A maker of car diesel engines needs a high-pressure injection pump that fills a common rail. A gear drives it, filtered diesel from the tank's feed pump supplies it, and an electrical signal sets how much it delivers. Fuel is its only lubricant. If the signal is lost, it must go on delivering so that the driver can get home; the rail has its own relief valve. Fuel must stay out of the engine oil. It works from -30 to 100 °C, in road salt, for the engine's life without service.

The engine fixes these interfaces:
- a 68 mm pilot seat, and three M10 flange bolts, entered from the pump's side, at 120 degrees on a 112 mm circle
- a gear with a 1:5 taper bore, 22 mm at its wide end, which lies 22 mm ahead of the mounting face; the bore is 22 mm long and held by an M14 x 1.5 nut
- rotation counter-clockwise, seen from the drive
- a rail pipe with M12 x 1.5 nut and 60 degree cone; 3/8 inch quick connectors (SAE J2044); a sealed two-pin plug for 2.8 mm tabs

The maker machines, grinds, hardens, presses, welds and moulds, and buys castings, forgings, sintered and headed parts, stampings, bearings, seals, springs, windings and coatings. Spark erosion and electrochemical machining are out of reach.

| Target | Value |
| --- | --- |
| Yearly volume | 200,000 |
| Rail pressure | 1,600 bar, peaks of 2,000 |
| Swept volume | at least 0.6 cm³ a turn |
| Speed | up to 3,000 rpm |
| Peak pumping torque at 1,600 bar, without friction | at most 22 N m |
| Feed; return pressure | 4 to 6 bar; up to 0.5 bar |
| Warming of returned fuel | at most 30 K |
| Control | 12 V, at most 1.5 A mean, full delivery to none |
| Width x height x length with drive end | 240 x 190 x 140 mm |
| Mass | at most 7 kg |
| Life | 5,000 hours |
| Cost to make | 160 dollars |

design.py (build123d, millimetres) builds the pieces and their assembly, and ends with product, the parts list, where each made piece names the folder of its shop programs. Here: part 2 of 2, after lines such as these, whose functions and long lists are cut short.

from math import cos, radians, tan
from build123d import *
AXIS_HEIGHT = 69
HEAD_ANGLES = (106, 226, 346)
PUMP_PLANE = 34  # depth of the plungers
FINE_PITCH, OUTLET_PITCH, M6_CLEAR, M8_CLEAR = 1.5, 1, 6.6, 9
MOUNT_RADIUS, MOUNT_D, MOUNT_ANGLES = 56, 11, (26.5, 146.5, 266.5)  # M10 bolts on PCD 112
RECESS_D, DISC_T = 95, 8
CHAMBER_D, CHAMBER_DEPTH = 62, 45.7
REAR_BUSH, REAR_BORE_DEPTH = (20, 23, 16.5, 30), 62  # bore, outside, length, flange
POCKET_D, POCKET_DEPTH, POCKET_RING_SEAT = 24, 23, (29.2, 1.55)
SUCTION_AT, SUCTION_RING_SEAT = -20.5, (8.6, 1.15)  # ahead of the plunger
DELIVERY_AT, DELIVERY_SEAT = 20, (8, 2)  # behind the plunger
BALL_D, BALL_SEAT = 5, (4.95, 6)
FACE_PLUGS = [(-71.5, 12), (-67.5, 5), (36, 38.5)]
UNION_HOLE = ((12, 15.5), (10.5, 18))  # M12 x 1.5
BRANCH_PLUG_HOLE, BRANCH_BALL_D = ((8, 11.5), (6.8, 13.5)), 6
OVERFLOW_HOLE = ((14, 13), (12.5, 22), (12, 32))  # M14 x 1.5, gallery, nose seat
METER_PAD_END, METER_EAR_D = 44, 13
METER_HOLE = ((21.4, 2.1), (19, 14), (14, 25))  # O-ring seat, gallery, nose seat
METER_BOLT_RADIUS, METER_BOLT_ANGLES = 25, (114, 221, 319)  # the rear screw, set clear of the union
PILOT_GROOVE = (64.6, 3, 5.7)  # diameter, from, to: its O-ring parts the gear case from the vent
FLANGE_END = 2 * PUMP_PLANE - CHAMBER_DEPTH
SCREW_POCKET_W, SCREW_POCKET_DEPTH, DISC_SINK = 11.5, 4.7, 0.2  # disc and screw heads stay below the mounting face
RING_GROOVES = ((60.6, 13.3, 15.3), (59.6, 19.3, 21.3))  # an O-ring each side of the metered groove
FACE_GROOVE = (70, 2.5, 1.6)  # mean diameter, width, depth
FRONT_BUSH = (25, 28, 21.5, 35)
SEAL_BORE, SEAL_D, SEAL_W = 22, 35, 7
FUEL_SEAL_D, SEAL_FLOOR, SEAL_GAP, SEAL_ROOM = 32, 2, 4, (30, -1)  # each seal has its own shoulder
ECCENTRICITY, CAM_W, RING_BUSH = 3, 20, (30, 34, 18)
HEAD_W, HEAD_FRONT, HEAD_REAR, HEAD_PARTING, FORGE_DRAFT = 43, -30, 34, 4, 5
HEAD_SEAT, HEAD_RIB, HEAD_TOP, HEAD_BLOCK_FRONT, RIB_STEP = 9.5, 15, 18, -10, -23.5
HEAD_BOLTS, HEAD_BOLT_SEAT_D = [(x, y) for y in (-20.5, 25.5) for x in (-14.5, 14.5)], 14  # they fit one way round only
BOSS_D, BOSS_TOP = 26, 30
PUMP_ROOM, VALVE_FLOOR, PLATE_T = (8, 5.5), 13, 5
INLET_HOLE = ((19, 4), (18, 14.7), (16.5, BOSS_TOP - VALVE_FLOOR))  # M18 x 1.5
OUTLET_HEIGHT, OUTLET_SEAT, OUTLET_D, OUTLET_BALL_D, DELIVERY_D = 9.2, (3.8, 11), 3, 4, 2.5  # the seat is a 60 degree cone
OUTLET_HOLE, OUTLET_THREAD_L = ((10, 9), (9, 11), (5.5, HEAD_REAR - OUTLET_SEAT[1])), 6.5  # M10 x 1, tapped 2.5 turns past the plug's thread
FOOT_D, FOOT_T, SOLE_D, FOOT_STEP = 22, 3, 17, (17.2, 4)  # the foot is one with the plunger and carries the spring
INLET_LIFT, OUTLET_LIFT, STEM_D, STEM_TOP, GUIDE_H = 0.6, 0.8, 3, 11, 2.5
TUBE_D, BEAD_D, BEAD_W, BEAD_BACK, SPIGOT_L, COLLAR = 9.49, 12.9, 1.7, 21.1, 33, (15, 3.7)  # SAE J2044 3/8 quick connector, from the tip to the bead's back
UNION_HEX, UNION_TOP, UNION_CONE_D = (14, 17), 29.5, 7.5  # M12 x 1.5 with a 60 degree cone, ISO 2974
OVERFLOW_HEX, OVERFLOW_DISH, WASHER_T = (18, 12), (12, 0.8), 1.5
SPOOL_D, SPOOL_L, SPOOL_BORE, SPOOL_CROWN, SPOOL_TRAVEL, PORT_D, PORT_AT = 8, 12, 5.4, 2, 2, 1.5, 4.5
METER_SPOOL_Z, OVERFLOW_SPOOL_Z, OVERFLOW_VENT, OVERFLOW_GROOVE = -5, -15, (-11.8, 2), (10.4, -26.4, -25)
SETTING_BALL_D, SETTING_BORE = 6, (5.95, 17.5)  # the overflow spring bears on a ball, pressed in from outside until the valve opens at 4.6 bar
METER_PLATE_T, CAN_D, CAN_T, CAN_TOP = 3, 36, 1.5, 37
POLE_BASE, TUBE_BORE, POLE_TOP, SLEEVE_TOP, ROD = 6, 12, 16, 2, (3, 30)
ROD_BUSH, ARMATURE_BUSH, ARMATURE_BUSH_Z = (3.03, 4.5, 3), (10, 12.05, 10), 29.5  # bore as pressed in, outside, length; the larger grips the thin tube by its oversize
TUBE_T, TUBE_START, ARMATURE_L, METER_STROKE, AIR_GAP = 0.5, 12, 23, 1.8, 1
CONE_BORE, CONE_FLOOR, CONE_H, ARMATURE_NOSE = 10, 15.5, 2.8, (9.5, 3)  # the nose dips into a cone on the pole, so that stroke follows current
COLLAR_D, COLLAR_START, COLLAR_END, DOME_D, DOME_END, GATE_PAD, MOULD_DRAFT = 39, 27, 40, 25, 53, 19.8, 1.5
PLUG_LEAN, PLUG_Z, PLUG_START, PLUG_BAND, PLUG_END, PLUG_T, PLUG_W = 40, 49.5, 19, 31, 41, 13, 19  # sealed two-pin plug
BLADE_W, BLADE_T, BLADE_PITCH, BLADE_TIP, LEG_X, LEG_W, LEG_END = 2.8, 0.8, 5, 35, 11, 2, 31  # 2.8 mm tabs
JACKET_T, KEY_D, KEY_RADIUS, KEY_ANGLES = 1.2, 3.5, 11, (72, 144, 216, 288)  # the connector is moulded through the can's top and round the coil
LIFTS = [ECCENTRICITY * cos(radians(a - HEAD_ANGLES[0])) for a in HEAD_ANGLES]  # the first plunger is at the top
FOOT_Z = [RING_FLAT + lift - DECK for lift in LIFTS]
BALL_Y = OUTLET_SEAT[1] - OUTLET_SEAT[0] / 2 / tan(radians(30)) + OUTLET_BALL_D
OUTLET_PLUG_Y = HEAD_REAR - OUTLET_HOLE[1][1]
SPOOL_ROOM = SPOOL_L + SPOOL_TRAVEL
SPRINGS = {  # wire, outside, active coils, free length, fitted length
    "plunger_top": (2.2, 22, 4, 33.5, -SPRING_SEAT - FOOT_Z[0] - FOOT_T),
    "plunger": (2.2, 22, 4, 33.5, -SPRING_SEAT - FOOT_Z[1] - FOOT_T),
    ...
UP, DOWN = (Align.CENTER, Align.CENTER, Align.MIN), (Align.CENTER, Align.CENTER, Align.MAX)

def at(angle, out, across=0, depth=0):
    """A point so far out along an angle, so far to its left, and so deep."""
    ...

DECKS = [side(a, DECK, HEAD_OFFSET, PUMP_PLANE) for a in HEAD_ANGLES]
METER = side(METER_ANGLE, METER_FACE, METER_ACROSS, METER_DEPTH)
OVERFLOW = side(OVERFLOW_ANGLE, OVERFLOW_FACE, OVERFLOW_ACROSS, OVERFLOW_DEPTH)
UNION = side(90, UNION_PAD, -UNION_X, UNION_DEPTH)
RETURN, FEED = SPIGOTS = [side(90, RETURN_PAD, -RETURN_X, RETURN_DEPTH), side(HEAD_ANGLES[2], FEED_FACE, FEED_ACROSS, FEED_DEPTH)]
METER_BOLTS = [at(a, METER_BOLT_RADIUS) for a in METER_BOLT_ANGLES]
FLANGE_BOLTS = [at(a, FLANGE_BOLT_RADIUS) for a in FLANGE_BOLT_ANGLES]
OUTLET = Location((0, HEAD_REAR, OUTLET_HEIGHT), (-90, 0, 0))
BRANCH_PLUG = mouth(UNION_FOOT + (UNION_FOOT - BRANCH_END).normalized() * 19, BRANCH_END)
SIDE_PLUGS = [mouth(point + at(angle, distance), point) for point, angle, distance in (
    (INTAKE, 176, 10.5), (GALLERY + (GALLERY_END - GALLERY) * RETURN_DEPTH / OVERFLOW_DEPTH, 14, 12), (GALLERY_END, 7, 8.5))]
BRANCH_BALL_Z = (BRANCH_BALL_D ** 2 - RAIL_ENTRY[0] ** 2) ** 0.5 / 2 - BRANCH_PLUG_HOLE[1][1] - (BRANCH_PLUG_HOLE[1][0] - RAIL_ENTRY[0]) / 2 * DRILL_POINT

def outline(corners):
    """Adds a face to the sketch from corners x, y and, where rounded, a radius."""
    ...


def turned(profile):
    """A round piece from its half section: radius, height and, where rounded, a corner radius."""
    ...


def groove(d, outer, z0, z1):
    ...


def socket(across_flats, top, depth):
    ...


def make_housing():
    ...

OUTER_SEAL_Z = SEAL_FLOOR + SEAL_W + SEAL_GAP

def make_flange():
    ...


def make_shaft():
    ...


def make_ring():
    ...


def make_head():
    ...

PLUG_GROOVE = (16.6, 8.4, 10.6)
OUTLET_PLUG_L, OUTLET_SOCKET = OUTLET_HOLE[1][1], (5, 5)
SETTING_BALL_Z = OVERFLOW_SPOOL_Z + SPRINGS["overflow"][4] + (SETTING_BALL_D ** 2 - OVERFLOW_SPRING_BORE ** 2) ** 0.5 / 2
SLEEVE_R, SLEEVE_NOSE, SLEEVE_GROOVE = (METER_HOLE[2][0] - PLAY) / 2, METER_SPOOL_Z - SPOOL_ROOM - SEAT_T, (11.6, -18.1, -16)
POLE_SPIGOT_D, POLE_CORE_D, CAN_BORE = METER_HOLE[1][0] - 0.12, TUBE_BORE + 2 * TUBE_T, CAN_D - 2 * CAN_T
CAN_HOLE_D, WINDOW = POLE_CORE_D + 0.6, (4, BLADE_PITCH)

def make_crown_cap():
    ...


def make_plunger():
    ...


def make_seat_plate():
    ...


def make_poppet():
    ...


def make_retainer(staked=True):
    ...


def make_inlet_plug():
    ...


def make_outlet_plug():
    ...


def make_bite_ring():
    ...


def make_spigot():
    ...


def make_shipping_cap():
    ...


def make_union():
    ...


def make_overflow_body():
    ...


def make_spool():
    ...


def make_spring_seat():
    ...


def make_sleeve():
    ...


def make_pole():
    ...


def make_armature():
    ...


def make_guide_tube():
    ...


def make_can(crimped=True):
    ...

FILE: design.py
def make_meter_plate():
    with BuildPart() as plate:
        with BuildSketch() as blank:
            Circle(CAN_D / 2 + 1)
            for angle in METER_BOLT_ANGLES:
                with Locations(at(angle, METER_BOLT_RADIUS / 2)):
                    SlotCenterToCenter(METER_BOLT_RADIUS, METER_EAR_D, rotation=angle)
            fillet(blank.vertices().filter_by(lambda v: Vector(v).length < CAN_D / 2 + 1.1), 6)
            Circle(METER_HOLE[1][0] / 2 + 0.05, mode=Mode.SUBTRACT)
            with Locations(METER_BOLTS):
                Circle(M6_CLEAR / 2, mode=Mode.SUBTRACT)
        extrude(amount=METER_PLATE_T)
    return plate.part


TERMINAL = [(LEG_X - LEG_W / 2, LEG_END, 0.4), (LEG_X + LEG_W / 2, LEG_END, 0.4), (LEG_X + LEG_W / 2, PLUG_Z - BLADE_W / 2, 0.5),
            (BLADE_TIP, PLUG_Z - BLADE_W / 2, 1), (BLADE_TIP, PLUG_Z + BLADE_W / 2, 1), (LEG_X - LEG_W / 2, PLUG_Z + BLADE_W / 2, 1)]
TERMINALS = [Location((0, y + BLADE_T / 2, 0), (90, 0, 0)) for y in (-BLADE_PITCH / 2, BLADE_PITCH / 2)]
SOCKET_FLOOR = PLUG_START + 4


def make_terminal():
    with BuildPart() as terminal:
        with BuildSketch():
            outline(TERMINAL)
        extrude(amount=BLADE_T)
    return terminal.part


def rib(x0, x1, z0, z1, reach, back=None, corner=0):
    """Adds a block that narrows both ways from the connector's parting."""
    plan = Plane.XZ * Pos((x0 + x1) / 2, (z0 + z1) / 2) * Face.make_rect(x1 - x0, z1 - z0)
    for half in Solid.extrude_taper(plan, (0, -reach, 0), MOULD_DRAFT), Solid.extrude_taper(-plan, (0, back or reach, 0), MOULD_DRAFT):
        add(half.fillet(corner, [e for e in half.edges().filter_by(Axis.X) if abs(e.center().Y) > 1]) if corner else half)


def make_socket_core():
    with BuildPart() as core:
        with BuildSketch(Plane.YZ.offset(SOCKET_FLOOR)):
            with Locations((0, PLUG_Z)):
                RectangleRounded(11, PLUG_T - 4, 2)
        extrude(amount=PLUG_END - SOCKET_FLOOR, taper=-0.7)
    return core.part


def make_connector_body():
    """The connector's outside, without its jacket round the coil, and before the rooms for tube and socket."""
    low, high = PLUG_Z - PLUG_T / 2, PLUG_Z + PLUG_T / 2
    with BuildPart() as body:
        rib(PLUG_BAND, PLUG_END, low - 0.3, high + 0.3, PLUG_W / 2, corner=5.5)
        rib(PLUG_START + 1.5, PLUG_BAND + 1, low, high, 7.5, corner=4)  # shroud
        add(turned([(0, COLLAR_START), (COLLAR_D / 2, COLLAR_START), (COLLAR_D / 2, COLLAR_END - 0.3, 0.8), (DOME_D / 2, COLLAR_END + 0.2),
                    (DOME_D / 2, DOME_END - 0.5, 0.8), (0, DOME_END + 0.3)]))
        rib(8, PLUG_START + 2, PLUG_Z - 2.3, PLUG_Z + 2.3, 4)  # neck round the terminals, slimmed to an even wall
        rib(8, LEG_X + 2.5, COLLAR_END - 1, PLUG_Z, 3.9)
        rib(8, COLLAR_D / 2 - 1, COLLAR_END - 1, PLUG_Z, 1.6)  # webs
        rib(DOME_D / 2 - 1, PLUG_START + 2, low + 0.5, DOME_END - 0.7, 1.5)
        rib(7, PLUG_BAND + 1, PLUG_Z - 1.3, PLUG_Z + 1.3, PLUG_W / 2 - 0.2)  # side ribs
        rib(PLUG_END - 6, PLUG_END - 0.1, PLUG_Z - 1.4, PLUG_Z + 1.4, PLUG_W / 2 + 3.5, 1)  # key
        rib(PLUG_BAND + 1, PLUG_BAND + 5, PLUG_Z, high + 3, 1.8)  # lug
        rib(-GATE_PAD, -COLLAR_D / 2 + 1, COLLAR_START + 0.2, COLLAR_END - 0.5, 6)  # gate pad
        with BuildSketch(Plane.XZ):  # latch ramp, and the gusset from dome to shroud
            Polygon((PLUG_BAND + 0.5, low - 3.3), (PLUG_BAND + 7, low), (PLUG_BAND + 0.5, low))
            Polygon((DOME_D / 2 - 1, DOME_END - 1), (PLUG_START + 2, DOME_END - 1), (PLUG_START + 2, high - 0.2))
        extrude(amount=1.4, both=True)
    return body.part


COIL_R, COIL_TOP = CAN_BORE / 2 - JACKET_T, CAN_TOP - CAN_T - JACKET_T
COIL = [(CAN_HOLE_D / 2, POLE_BASE), (COIL_R, POLE_BASE), (COIL_R, COIL_TOP, 1.8), (CAN_HOLE_D / 2, COIL_TOP)]
CONNECTOR_ROOM = [(0, POLE_BASE), (CAN_HOLE_D / 2, POLE_BASE), (CAN_HOLE_D / 2, CAN_TOP), (CAN_HOLE_D / 2 - 0.15, DOME_END - 2.5, 1), (0, DOME_END - 2.5)]


def make_connector():
    """Moulded over can, coil and terminals, it holds and seals them."""
    with BuildPart() as connector:
        add(make_connector_body())
        with Locations((0, 0, POLE_BASE)):
            Cylinder(CAN_BORE / 2, COLLAR_START - POLE_BASE, align=UP)
        add([make_can(), turned(COIL), turned(CONNECTOR_ROOM), make_socket_core()], mode=Mode.SUBTRACT)
        with Locations(TERMINALS):
            add(make_terminal(), mode=Mode.SUBTRACT)
    return connector.part

def make_spring(name):
    wire, outside, _, _, fitted = SPRINGS[name]
    return groove(outside - 2 * wire, outside, 0, fitted)


# Bought parts
def make_coil():
    with BuildPart() as coil:
        add(turned(COIL))
        with Locations([place * Pos(LEG_X, LEG_END + 4.5, BLADE_T / 2) for place in TERMINALS]):  # insulation-displacement contacts at the winding's two ends
            Box(LEG_W, 10, BLADE_T - 0.08, mode=Mode.SUBTRACT)
    return coil.part

def make_screw(d, length, head_d, head_h):
    """A cheese-head screw with a six-lobe socket."""
    with BuildPart() as screw:
        add(turned([(0, -length), (d / 2 - 0.6, -length), (d / 2, 0.6 - length), (d / 2, 0), (head_d / 2, 0), (head_d / 2, head_h, 0.6), (0, head_h)]))
        with BuildSketch(Plane.XY.offset(head_h)):
            Circle(0.28 * head_d)
            with PolarLocations(0.31 * head_d, 6):
                Circle(0.11 * head_d, mode=Mode.SUBTRACT)
        extrude(amount=-head_h / 2, mode=Mode.SUBTRACT)
    return screw.part


def make_set_screw():
    with BuildPart() as screw:
        add(turned([(0, 0), (4, 0), (4, -7.4), (3.4, -8), (0, -8)]))
        socket(4, 0, 3)
    return screw.part


def make_bush(bore, outside, length, flange=0):
    """A wrapped bush with its joint at -Y; a flanged one hangs from its flange, a plain one stands on Z = 0."""
    wall, lead = (outside - bore) / 2, tan(radians(20))
    if flange:
        profile = [(bore / 2, wall - length), (outside / 2 - 0.6 * lead, wall - length), (outside / 2, wall - length + 0.6), (outside / 2, 0),
                   (flange / 2, 0), (flange / 2, wall), (bore / 2, wall, 0.9 * wall)]
    else:
        end = [(bore / 2, 0.2 * wall), (bore / 2 + 0.2 * wall, 0), (outside / 2 - lead * wall / 2, 0), (outside / 2, wall / 2)]
        profile = end + [(r, length - z) for r, z in end[::-1]]
    with BuildPart() as bush:
        add(turned(profile))
        with Locations((0, -outside / 2, 0)):
            Box(0.1 + 0.008 * outside, outside, 3 * length, mode=Mode.SUBTRACT)
    return bush.part


def make_shaft_seal(outside):
    """The open side, with the garter spring, is at +Z."""
    r, big, w = SEAL_BORE / 2, outside / 2, SEAL_W
    return turned([(big - 0.4, 0), (big, 0.7), (big, w - 0.7), (big - 0.4, w), (big - 1.2, w), (big - 1.5, 2), (r + 2.1, 2), (r + 2.1, 4), (r + 3.2, 4.6),
                   (r + 3.2, w - 1), (r + 2.6, w - 0.3), (r + 1.2, w - 0.3), (r, w - 2), (r + 1.4, 2), (r + 1.5, 0)])


def make_o_ring(bore, cord):
    with BuildPart() as ring:
        Torus((bore + cord) / 2, cord / 2)
    return ring.part


def make_ball(d):
    with BuildPart() as ball:
        Sphere(d / 2)
    return ball.part


def make_rod():
    d, length = ROD
    return turned([(0, 0), (d / 2 - 0.3, 0), (d / 2, 0.3), (d / 2, length - 0.3), (d / 2 - 0.3, length), (0, length)])


if __name__ == "__main__":
    pump = Location((0, 0, AXIS_HEIGHT), (90, 0, 0))
    flip = Rot(180, 0, 0)
    heads = [pump * deck for deck in DECKS]
    feet = [head * Pos(Z=z) for head, z in zip(heads, FOOT_Z)]
    inlets = [head * Pos(Z=VALVE_FLOOR) for head in heads]
    outlets = [head * OUTLET * Pos(Z=-HEAD_REAR) for head in heads]
    meter, overflow, branch = pump * METER, pump * OVERFLOW, pump * BRANCH_PLUG
    plug = meter * Rot(Z=PLUG_LEAN)
    spigots = [pump * place for place in SPIGOTS]
    spools = [meter * Pos(Z=METER_SPOOL_Z), overflow * Pos(Z=OVERFLOW_SPOOL_Z)]
    crank = pump * Rot(Z=HEAD_ANGLES[0])
    cam = crank * Pos(ECCENTRICITY, 0, -PUMP_PLANE)
    balls = [pump * place for place in (*map(Pos, FACE_PLUGS), *SIDE_PLUGS)]
    spring_feet = {"Plunger spring at top-1": ("plunger_top", feet[0] * Pos(Z=FOOT_T)),
                   **{f"Plunger spring-{k}": ("plunger", feet[k] * Pos(Z=FOOT_T)) for k in (1, 2)},
                   **{f"Inlet spring-{k + 1}": ("inlet", inlets[k] * Pos(Z=STEM_TOP - 0.8) * flip) for k in range(3)},
                   **{f"Outlet spring-{k + 1}": ("outlet", outlets[k] * Pos(Z=OUTLET_PLUG_Y - SPRINGS["outlet"][4])) for k in range(3)},
                   "Metering spring-1": ("meter", spools[0] * Pos(Z=-SPOOL_CROWN) * flip),
                   "Overflow spring-1": ("overflow", spools[1])}

    def copies(piece, places, shift=0):
        return [place * Pos(Z=shift) * piece for place in places]

    def springs(kind):
        return copies(make_spring(kind), [place for name, place in spring_feet.values() if name == kind])

    assembly = Compound(children=[
        pump * make_housing(),  # Housing-1
        pump * make_flange(),  # Bearing flange-1
        crank * make_shaft(),  # Eccentric shaft-1
        cam * Pos(Z=-CAM_W / 2) * make_ring(),  # Polygon ring-1
        cam * Pos(Z=-RING_BUSH[2] / 2) * make_bush(*RING_BUSH),  # Ring bush-1
        pump * Pos(Z=-FLANGE_END) * flip * make_bush(*FRONT_BUSH),  # Front bush-1
        pump * Pos(Z=-CHAMBER_DEPTH) * make_bush(*REAR_BUSH),  # Rear bush-1
        pump * Pos(Z=SEAL_FLOOR + SEAL_W) * flip * make_shaft_seal(FUEL_SEAL_D),  # Fuel seal-1
        pump * Pos(Z=OUTER_SEAL_Z) * make_shaft_seal(SEAL_D),  # Shaft seal-1
        pump * Pos(Z=FACE_GROOVE[2] / 2 - DISC_T) * make_o_ring(68, 2),  # Flange face O-ring-1
        pump * Pos(Z=-sum(RING_GROOVES[0][1:]) / 2) * make_o_ring(60.5, 1.5),  # Flange spigot O-ring-1
        pump * Pos(Z=-sum(RING_GROOVES[1][1:]) / 2) * make_o_ring(59.5, 1.5),  # Flange nose O-ring-1
        pump * Pos(Z=sum(PILOT_GROOVE[1:]) / 2) * make_o_ring(64.5, 2),  # Pilot O-ring-1
        *copies(make_screw(6, 14, 10, 4.4), [pump * Pos(bolt) for bolt in FLANGE_BOLTS], -SCREW_POCKET_DEPTH),  # Flange screw
        *copies(make_head(), heads),  # Cylinder head
        *copies(make_screw(8, 20, 13, 5.8), [head * Pos(bolt) for head in heads for bolt in HEAD_BOLTS], HEAD_SEAT),  # Head screw
        *copies(make_crown_cap(), heads, HEAD_TOP),  # Crown cap
        *copies(make_o_ring(25, 2), heads, -POCKET_RING_SEAT[1] / 2),  # Head O-ring
        *copies(make_o_ring(5.5, 1.5), [head * Pos(0, SUCTION_AT) for head in heads], -SUCTION_RING_SEAT[1] / 2),  # Suction O-ring
        *copies(make_bite_ring(), [head * Pos(0, DELIVERY_AT) for head in heads], -DELIVERY_SEAT[1]),  # Bite ring
        *copies(make_plunger(), feet),  # Plunger
        *springs("plunger_top"),  # Plunger spring at top
        *springs("plunger"),  # Plunger spring
        *copies(make_seat_plate(), inlets),  # Seat plate
        *copies(make_poppet(), inlets),  # Inlet poppet
        *copies(make_retainer(), inlets),  # Spring retainer
        *springs("inlet"),  # Inlet spring
        *copies(make_inlet_plug(), inlets, PLATE_T),  # Inlet plug
        *copies(make_o_ring(16.5, 1.5), inlets, PLATE_T + sum(PLUG_GROOVE[1:]) / 2),  # Plug O-ring
        *copies(make_ball(OUTLET_BALL_D), outlets, BALL_Y),  # Outlet ball
        *springs("outlet"),  # Outlet spring
        *copies(make_outlet_plug(), outlets, OUTLET_PLUG_Y),  # Outlet plug
        pump * UNION * Rot(Z=30) * make_union(),  # Union-1
        *copies(make_spigot(), spigots),  # Spigot
        *copies(make_shipping_cap(), spigots, SPIGOT_L),  # Shipping cap
        *copies(make_ball(BALL_D), balls, -BALL_D / 2 - 0.4),  # Plug ball
        branch * Pos(Z=BRANCH_BALL_Z) * make_ball(BRANCH_BALL_D),  # Branch ball-1
        branch * Pos(Z=BRANCH_BALL_Z + BRANCH_BALL_D / 2 + 8) * make_set_screw(),  # Branch screw-1
        overflow * Rot(Z=30) * make_overflow_body(),  # Overflow body-1
        overflow * Pos(Z=SETTING_BALL_Z) * make_ball(SETTING_BALL_D),  # Setting ball-1
        overflow * groove(14.2, 18, 0, WASHER_T),  # Sealing ring-1
        overflow * Pos(Z=sum(OVERFLOW_GROOVE[1:]) / 2) * make_o_ring(10, 1),  # Overflow O-ring-1
        *copies(make_spool(), spools),  # Spool
        *copies(make_spring_seat(), [spools[0] * Pos(Z=-SPOOL_ROOM), spools[1] * Pos(Z=-SPOOL_L)]),  # Spring seat
        *springs("overflow"),  # Overflow spring
        *springs("meter"),  # Metering spring
        meter * make_sleeve(),  # Metering sleeve-1
        meter * Pos(Z=sum(SLEEVE_GROOVE[1:]) / 2) * make_o_ring(11.5, 1.5),  # Sleeve O-ring-1
        meter * Pos(Z=-METER_HOLE[0][1] / 2) * make_o_ring(18.5, 1.5),  # Pole O-ring-1
        meter * make_meter_plate(),  # Metering flange-1
        meter * make_pole(),  # Pole piece-1
        meter * groove(ROD[0] + 0.05, 6, CONE_FLOOR, CONE_FLOOR + AIR_GAP),  # Gap shim-1
        meter * Pos(Z=SLEEVE_TOP) * make_bush(*ROD_BUSH),  # Rod bush-1
        meter * Pos(Z=ARMATURE_BUSH_Z) * make_bush(*ARMATURE_BUSH),  # Armature bush-1
        meter * make_armature(),  # Armature-1
        spools[0] * make_rod(),  # Push rod-1
        meter * make_guide_tube(),  # Armature tube-1
        plug * make_coil(),  # Coil-1
        plug * make_can(),  # Solenoid can-1
        plug * make_connector(),  # Connector-1
        *copies(make_terminal(), [plug * place for place in TERMINALS]),  # Terminal
        *copies(make_screw(6, 12, 10, 6), [meter * Pos(bolt) for bolt in METER_BOLTS], METER_PLATE_T),  # Metering screw
    ])

    def spot(place, x=0, y=0, z=0):
        return list((place * Pos(x, y, z)).position)

    def way(place, x=0, y=0, z=1):
        return list((place * Pos(x, y, z)).position - place.position)

    def thread(d, pitch, start, end, male=True, place=Pos()):
        return {"male": male, "d": d, "pitch": pitch, "from": spot(place, z=start), "to": spot(place, z=end)}

    def made(folder, material, finish, *threads):
        return {"folder": folder, "material": material, "finish": finish, **({"threads": list(threads)} if threads else {})}

    def bought(name, material, finish, *threads):
        return {"bought": name, "material": material, "finish": finish, **({"threads": list(threads)} if threads else {})}

    def o_ring(size):
        return bought(f"ORING {size}", RUBBER, "green rubber")

    def names(piece, first, last):
        return [f"{piece}-{k}" for k in range(first, last + 1)]

    def put(pieces, place, travel, sign=1):
        return {"put": [pieces] if isinstance(pieces, str) else pieces, "from": way(place, z=sign), "travel": travel}

    def group(name, first, *steps):
        return {"group": name, "steps": [{"put": [first]}, *steps]}

    def slide(name, place, travel, sign=1):
        return {"name": name, "type": "slide", "on": "frame", "moves": name, "at": spot(place), "axis": way(place, z=sign), "range": travel}

    CASE, BALL_RACE, SPRING, SOFT, SHEET = "case-hardening steel 16MnCr5", "bearing steel 100Cr6", "spring steel", "cold-heading steel C10C", "steel DC01"
    LINED = "mild steel strip with sintered bronze and PTFE lining"
    RUBBER = "rubber FKM, low-temperature grade"
    plunger_springs = ["Plunger spring at top-1", "Plunger spring-1", "Plunger spring-2"]
    spring_bodies = [*[(f"plunger {k}", "frame") for k in (1, 2, 3)], *[(f"inlet {k}", "frame") for k in (1, 2, 3)],
                     *[(f"outlet {k}", "frame") for k in (1, 2, 3)], ("spool", "frame"), ("overflow", "frame")]
    head_steps = []
    for k, head, outlet, spring in zip((1, 2, 3), heads, outlets, plunger_springs):
        head_steps += [
            group(f"inlet valve {k}", f"Seat plate-{k}", put(f"Inlet poppet-{k}", head, 15, -1), put(f"Inlet spring-{k}", head, 10),
                  put(f"Spring retainer-{k}", head, 10)),
            group(f"inlet plug {k}", f"Inlet plug-{k}", put(f"Plug O-ring-{k}", head, 12, -1)),
            group(f"head {k}", f"Cylinder head-{k}", put(f"@inlet valve {k}", head, 25), put(f"@inlet plug {k}", head, 20),
                  put(f"Outlet ball-{k}", outlet, 30), put(f"Outlet spring-{k}", outlet, 30), put(f"Outlet plug-{k}", outlet, 25),
                  put(spring, head, 25, -1), put(f"Plunger-{k}", head, 45, -1)),
            put([f"Head O-ring-{k}", f"Suction O-ring-{k}", f"Bite ring-{k}"], head, 10), put(f"@head {k}", head, 50),
            put(names("Head screw", 4 * k - 3, 4 * k), head, 35), put(f"Crown cap-{k}", head, 20)]

    product = {
        "name": "Common-rail diesel pump", "yearly": 200000,
        "stands": False, "mounted": ["Housing-1"], "part_of": "diesel engine",
        "pieces": {
            "Housing": made("housing", "alloy steel 42CrMo4", "black paint", thread(12, FINE_PITCH, 0, -UNION_HOLE[0][1], False, UNION),
                            thread(14, FINE_PITCH, 0, -OVERFLOW_HOLE[0][1], False, OVERFLOW)),  # G42CrMo4 +QT2, 850 MPa as the foundry delivers it, its front face masked and bright
            "Bearing flange": made("flange", "steel C45", "blackened steel"),
            "Eccentric shaft": made("shaft", CASE, "steel"),
            "Polygon ring": made("ring", BALL_RACE, "steel"),
            "Cylinder head": made("head", CASE, "black paint", thread(18, FINE_PITCH, BOSS_TOP - INLET_HOLE[0][1], BOSS_TOP - INLET_HOLE[1][1], False),
                                  thread(10, OUTLET_PITCH, 0, -OUTLET_HOLE[0][1], False, OUTLET)),
            "Crown cap": made("crown_cap", "TPU", "black plastic"),
            "Bite ring": made("bite_ring", BALL_RACE, "steel"),
            "Plunger": made("plunger", BALL_RACE, "steel"),  # its sole has a hard carbon coating
            "Plunger spring at top": made("spring_plunger_top", SPRING, "steel"),  # the same spring as the next, drawn shorter
            "Plunger spring": made("spring_plunger", SPRING, "steel"),
            "Seat plate": made("seat_plate", BALL_RACE, "steel"),
            "Inlet poppet": made("poppet", BALL_RACE, "steel"),
            "Spring retainer": {**made("retainer", SOFT, "steel"), "set": True},
            "Inlet spring": made("spring_inlet", SPRING, "steel"),
            "Inlet plug": made("inlet_plug", "bolt steel 23MnB4", "blackened steel", thread(18, FINE_PITCH, 1, PLUG_GROOVE[1])),
            "Outlet spring": made("spring_outlet", SPRING, "steel"),
            # Zinc flake covers the next plug, the union, the overflow body and the metering flange only where fuel doesn't touch them
            "Outlet plug": made("outlet_plug", "bolt steel 23MnB4", "zinc steel", thread(10, OUTLET_PITCH, OUTLET_PLUG_L - OUTLET_THREAD_L, OUTLET_PLUG_L)),
            "Union": made("union", "alloy steel 42CrMo4", "zinc steel", thread(12, FINE_PITCH, -11.7, -2), thread(12, FINE_PITCH, UNION_TOP - 9, UNION_TOP)),
            "Spigot": made("spigot", "brass C360", "brass"),
            "Shipping cap": made("shipping_cap", "rubber NBR", "#d8c410 rubber"),
            "Overflow body": made("overflow_body", CASE, "zinc steel", thread(14, FINE_PITCH, -9, -1)),
            "Spool": made("spool", CASE, "steel"),
            "Spring seat": made("spring_seat", SOFT, "steel"),
            "Overflow spring": made("spring_overflow", SPRING, "steel"),
            "Metering spring": made("spring_meter", SPRING, "steel"),
            "Metering sleeve": made("sleeve", CASE, "steel"),
            "Metering flange": made("meter_plate", SHEET, "zinc steel"),
            "Pole piece": made("pole", SOFT, "blackened steel"),
            "Armature": made("armature", SOFT, "steel"),
            "Armature tube": made("guide_tube", "stainless steel 304", "stainless steel"),
            "Solenoid can": {**made("can", SHEET, "zinc steel"), "set": True},
            "Connector": made("connector", "PA6-GF30", "#2a2a2c plastic"),
            "Terminal": made("terminal", "brass C260", "tin"),
            "Coil": {**bought("solenoid coil 12 V 3 ohm, encapsulated on its bobbin, with two insulation-displacement contacts", "copper", "copper"), "grams": 85},
            "Push rod": bought("ISO2338 3x30", "stainless steel 303", "stainless steel"),
            "Gap shim": bought("shim ring DIN 988 3 x 6 x 1, A2", "stainless steel 304", "stainless steel"),
            "Ring bush": bought("wrapped composite bush 30 x 34 x 18", LINED, "tin-plated steel"),
            "Rod bush": bought("wrapped composite bush 3 x 4.5 x 3", LINED, "tin-plated steel"),
            "Armature bush": bought("wrapped composite bush 10 x 12 x 10", LINED, "tin-plated steel"),
            "Front bush": bought("flanged composite bush 25 x 28 x 21.5, flange 35", LINED, "tin-plated steel"),
            "Rear bush": bought("flanged composite bush 20 x 23 x 16.5, flange 30", LINED, "tin-plated steel"),
            "Shaft seal": bought("rotary shaft seal 22 x 35 x 7, type A, low-temperature FKM", RUBBER, "#8f3f1e rubber"),
            "Fuel seal": bought("rotary shaft seal 22 x 32 x 7, type A, low-temperature FKM", RUBBER, "#8f3f1e rubber"),
            "Sealing ring": bought("flat sealing ring DIN 7603 14 x 18 x 1.5, copper, for M14", "copper, annealed", "copper"),
            "Flange screw": bought("six-lobe cheese head screw M6x14, 10.9, sizes of ISO 14580", "steel", "zinc steel", thread(6, 1, 0, -14)),
            "Head screw": bought("six-lobe cheese head screw M8x20, 12.9, sizes of ISO 14580, zinc-flake coated", "steel", "zinc steel", thread(8, 1.25, 0, -20)),
            "Metering screw": bought("six-lobe cap screw ISO 14579 M6x12, 8.8, zinc-flake coated", "steel", "zinc steel", thread(6, 1, 0, -12)),
            "Branch screw": {"bought": "ISO4026 M8x8"}, "Branch ball": {"bought": "BALL 6"},
            "Plug ball": {"bought": "BALL 5"}, "Outlet ball": {"bought": "BALL 4"}, "Setting ball": {"bought": "BALL 6"},
            "Flange face O-ring": o_ring("68x2"), "Flange spigot O-ring": o_ring("60.5x1.5"), "Flange nose O-ring": o_ring("59.5x1.5"),
            "Pilot O-ring": o_ring("64.5x2"),
            "Head O-ring": o_ring("25x2"), "Suction O-ring": o_ring("5.5x1.5"), "Plug O-ring": o_ring("16.5x1.5"),
            "Sleeve O-ring": o_ring("11.5x1.5"), "Pole O-ring": o_ring("18.5x1.5"), "Overflow O-ring": o_ring("10x1")},
        "bodies": {
            "frame": ["Housing-1"], "shaft": ["Eccentric shaft-1"], "ring": ["Polygon ring-1", "Ring bush-1"],
            **{f"plunger {k}": [f"Plunger-{k}", plunger_springs[k - 1]] for k in (1, 2, 3)},
            **{f"inlet {k}": [f"Inlet poppet-{k}", f"Spring retainer-{k}"] for k in (1, 2, 3)},
            **{f"outlet {k}": [f"Outlet ball-{k}"] for k in (1, 2, 3)},
            "armature": ["Armature-1", "Push rod-1"], "spool": ["Spool-1"], "overflow": ["Spool-2"]},

        "joins": [
            *[[piece, "Housing-1", "press"] for piece in ("Rear bush-1", *names("Spigot", 1, 2), *names("Plug ball", 1, len(balls)))],
            *[[piece, "Bearing flange-1", "press"] for piece in ("Front bush-1", "Fuel seal-1", "Shaft seal-1")],
            ["Ring bush-1", "Polygon ring-1", "press"], ["Rod bush-1", "Pole piece-1", "press"], ["Armature bush-1", "Armature tube-1", "press"],
            *[[f"{a}-{k}", f"{b}-{k}", how] for k in (1, 2, 3) for a, b, how in (
                ("Spring retainer", "Inlet poppet", "stake"), ("Crown cap", "Cylinder head", "press"))],
            *[[f"Shipping cap-{k}", f"Spigot-{k}", "press"] for k in (1, 2)],
            ["Spring seat-1", "Metering sleeve-1", "press"], ["Spring seat-2", "Overflow body-1", "press"], ["Setting ball-1", "Overflow body-1", "press"],
            ["Metering sleeve-1", "Pole piece-1", "press"], ["Push rod-1", "Armature-1", "press"],
            *[["Connector-1", piece, "overmould"] for piece in ("Solenoid can-1", "Coil-1")],
            *[[piece, "Pole piece-1", "weld"] for piece in ("Metering flange-1", "Armature tube-1")],  # laser welds
            ["Solenoid can-1", "Pole piece-1", "crimp"],
            *[[piece, terminal, how] for terminal in names("Terminal", 1, 2) for piece, how in (("Connector-1", "overmould"), ("Coil-1", "press"))]],

        "joints": [
            {"name": "shaft", "type": "hinge", "on": "frame", "moves": "shaft", "at": spot(pump), "axis": way(pump)},
            *[slide(f"plunger {k + 1}", heads[k], [-ECCENTRICITY - lift, ECCENTRICITY - lift]) for k, lift in enumerate(LIFTS)],
            {"name": "ring", "type": "slide", "on": "plunger 1", "moves": "ring", "at": spot(feet[0]), "axis": way(feet[0], 1, 0, 0),
             "range": [-ECCENTRICITY, ECCENTRICITY]},
            *[slide(f"inlet {k + 1}", inlets[k], [0, INLET_LIFT], -1) for k in range(3)],
            *[slide(f"outlet {k + 1}", outlets[k] * Pos(Z=BALL_Y), [0, OUTLET_LIFT]) for k in range(3)],
            slide("armature", meter, [0, METER_STROKE], -1), slide("spool", spools[0], [0, METER_STROKE], -1), slide("overflow", spools[1], [0, SPOOL_TRAVEL])],
        "loops": [{"between": ["ring", "shaft"], "at": spot(cam), "axis": way(pump)}],
        "followers": [*[{"joint": f"plunger {k}", "between": [f"Plunger-{k}", "Polygon ring-1"], "toward": -1} for k in (2, 3)],
                      {"joint": "spool", "between": ["Spool-1", "Push rod-1"], "toward": -1}],
        "stops": [{"joint": joint, "at": end, "between": pair} for joint, end, pair in (
            *[stop for k in (1, 2, 3) for stop in (
                (f"inlet {k}", 0, [f"Inlet poppet-{k}", f"Seat plate-{k}"]), (f"inlet {k}", INLET_LIFT, [f"Spring retainer-{k}", f"Seat plate-{k}"]),
                (f"outlet {k}", 0, [f"Outlet ball-{k}", f"Cylinder head-{k}"]), (f"outlet {k}", OUTLET_LIFT, [f"Outlet ball-{k}", f"Outlet plug-{k}"]))],
            ("armature", 0, ["Armature-1", "Armature tube-1"]), ("armature", METER_STROKE, ["Armature-1", "Gap shim-1"]),
            ("overflow", 0, ["Spool-2", "Spring seat-2"]), ("overflow", SPOOL_TRAVEL, ["Spool-2", "Overflow body-1"]))],
        "springs": [{"copy": name, "from": [start, spot(place)], "to": [end, spot(place, z=SPRINGS[kind][4])]}
                    for (name, (kind, place)), (start, end) in zip(spring_feet.items(), spring_bodies)],
        "order": [
            {"put": ["Housing-1"]},
            *[put(f"Plug ball-{k + 1}", place, 15) for k, place in enumerate(balls)],
            put("Branch ball-1", branch, 20), put("Branch screw-1", branch, 15), put("Rear bush-1", pump, 70),
            *[put(f"Spigot-{k + 1}", place, 20) for k, place in enumerate(spigots)],
            group("ring", "Polygon ring-1", put("Ring bush-1", pump, 25)),
            group("drive", "Eccentric shaft-1", put("@ring", pump, 40, -1)), put("@drive", pump, 70),
            group("flange", "Bearing flange-1", put("Front bush-1", pump, 25, -1), put("Fuel seal-1", pump, 25), put("Shaft seal-1", pump, 15),
                  put(["Flange face O-ring-1", "Flange spigot O-ring-1", "Flange nose O-ring-1"], pump, 20, -1), put("Pilot O-ring-1", pump, 25)),
            put("@flange", pump, 90), put(names("Flange screw", 1, 6), pump, 45),
            *head_steps,
            group("overflow valve", "Overflow body-1", *[put(piece, overflow, 35, -1) for piece in (
                "Overflow spring-1", "Spool-2", "Spring seat-2", "Sealing ring-1", "Overflow O-ring-1")], put("Setting ball-1", overflow, 20)),
            put("@overflow valve", overflow, 45), put("Union-1", pump * UNION, 25),
            group("armature", "Armature-1", put("Push rod-1", meter, 15, -1)),
            group("tube", "Armature tube-1", put("Armature bush-1", meter, 30, -1)),
            group("can", "Solenoid can-1", put("Coil-1", meter, 35, -1), put(names("Terminal", 1, 2), meter, 10), put("Connector-1", meter, 50)),  # moulded in place
            group("metering unit", "Pole piece-1", put("Rod bush-1", meter, 10, -1), put("Metering flange-1", meter, 10, -1), put("Gap shim-1", meter, 10),
                  put("@armature", meter, 30), put("@tube", meter, 35),
                  *[put(piece, meter, 30, -1) for piece in ("Metering sleeve-1", "Spool-1", "Metering spring-1", "Spring seat-1", "Pole O-ring-1", "Sleeve O-ring-1")],
                  put("@can", meter, 40)),
            put("@metering unit", meter, 35), put(names("Metering screw", 1, 3), meter, 70),
            *[put(f"Shipping cap-{k + 1}", place, 20) for k, place in enumerate(spigots)]],
        "show": [{"move": {"overflow": SPOOL_TRAVEL}, "seconds": 0.5},
                 *[{"move": {"shaft": 120 * (k + 1), f"outlet {(k + 1) % 3 + 1}": OUTLET_LIFT, f"inlet {(k + 1) % 3 + 1}": 0,
                             f"inlet {k % 3 + 1}": INLET_LIFT, f"outlet {k % 3 + 1}": 0}, "seconds": 0.8, "steady": True} for k in range(6)],
                 {"move": {"armature": METER_STROKE}, "seconds": 0.7}],
        "spec": {"volts": 12, "grams": 6940,
                 "mates": [["Eccentric shaft-1", "M14x1.5"], ["Union-1", "M12x1.5"], ["Housing-1", f"PCD {2 * MOUNT_RADIUS}"]],
                 "loads": [{"in": "Cylinder head-1", "bar": 1600}, {"in": "Union-1", "bar": 1600}, {"joint": "shaft", "newton_metres": 30}],
                 # The first flow is fed at 6 bar and leaves at 1,600; with the spool shut, the inlet valves see only the return's pressure and stay seated.
                 # The second never quite shuts, as it vents the cam chamber and flushes the bushes
                 "flows": [{"of": "diesel", "bar": 6, "in": spot(pump * FEED, z=SPIGOT_L - 3), "out": spot(pump * UNION, z=UNION_TOP - 2),
                            "open": {"inlet 2": INLET_LIFT, "outlet 2": OUTLET_LIFT}, "shut": {"armature": METER_STROKE, "inlet 2": 0, "outlet 2": 0}},
                           {"of": "diesel", "bar": 6, "in": spot(pump * FEED, z=SPIGOT_L - 3), "out": spot(pump * RETURN, z=SPIGOT_L - 3),
                            "open": {"overflow": SPOOL_TRAVEL}}]},
    }
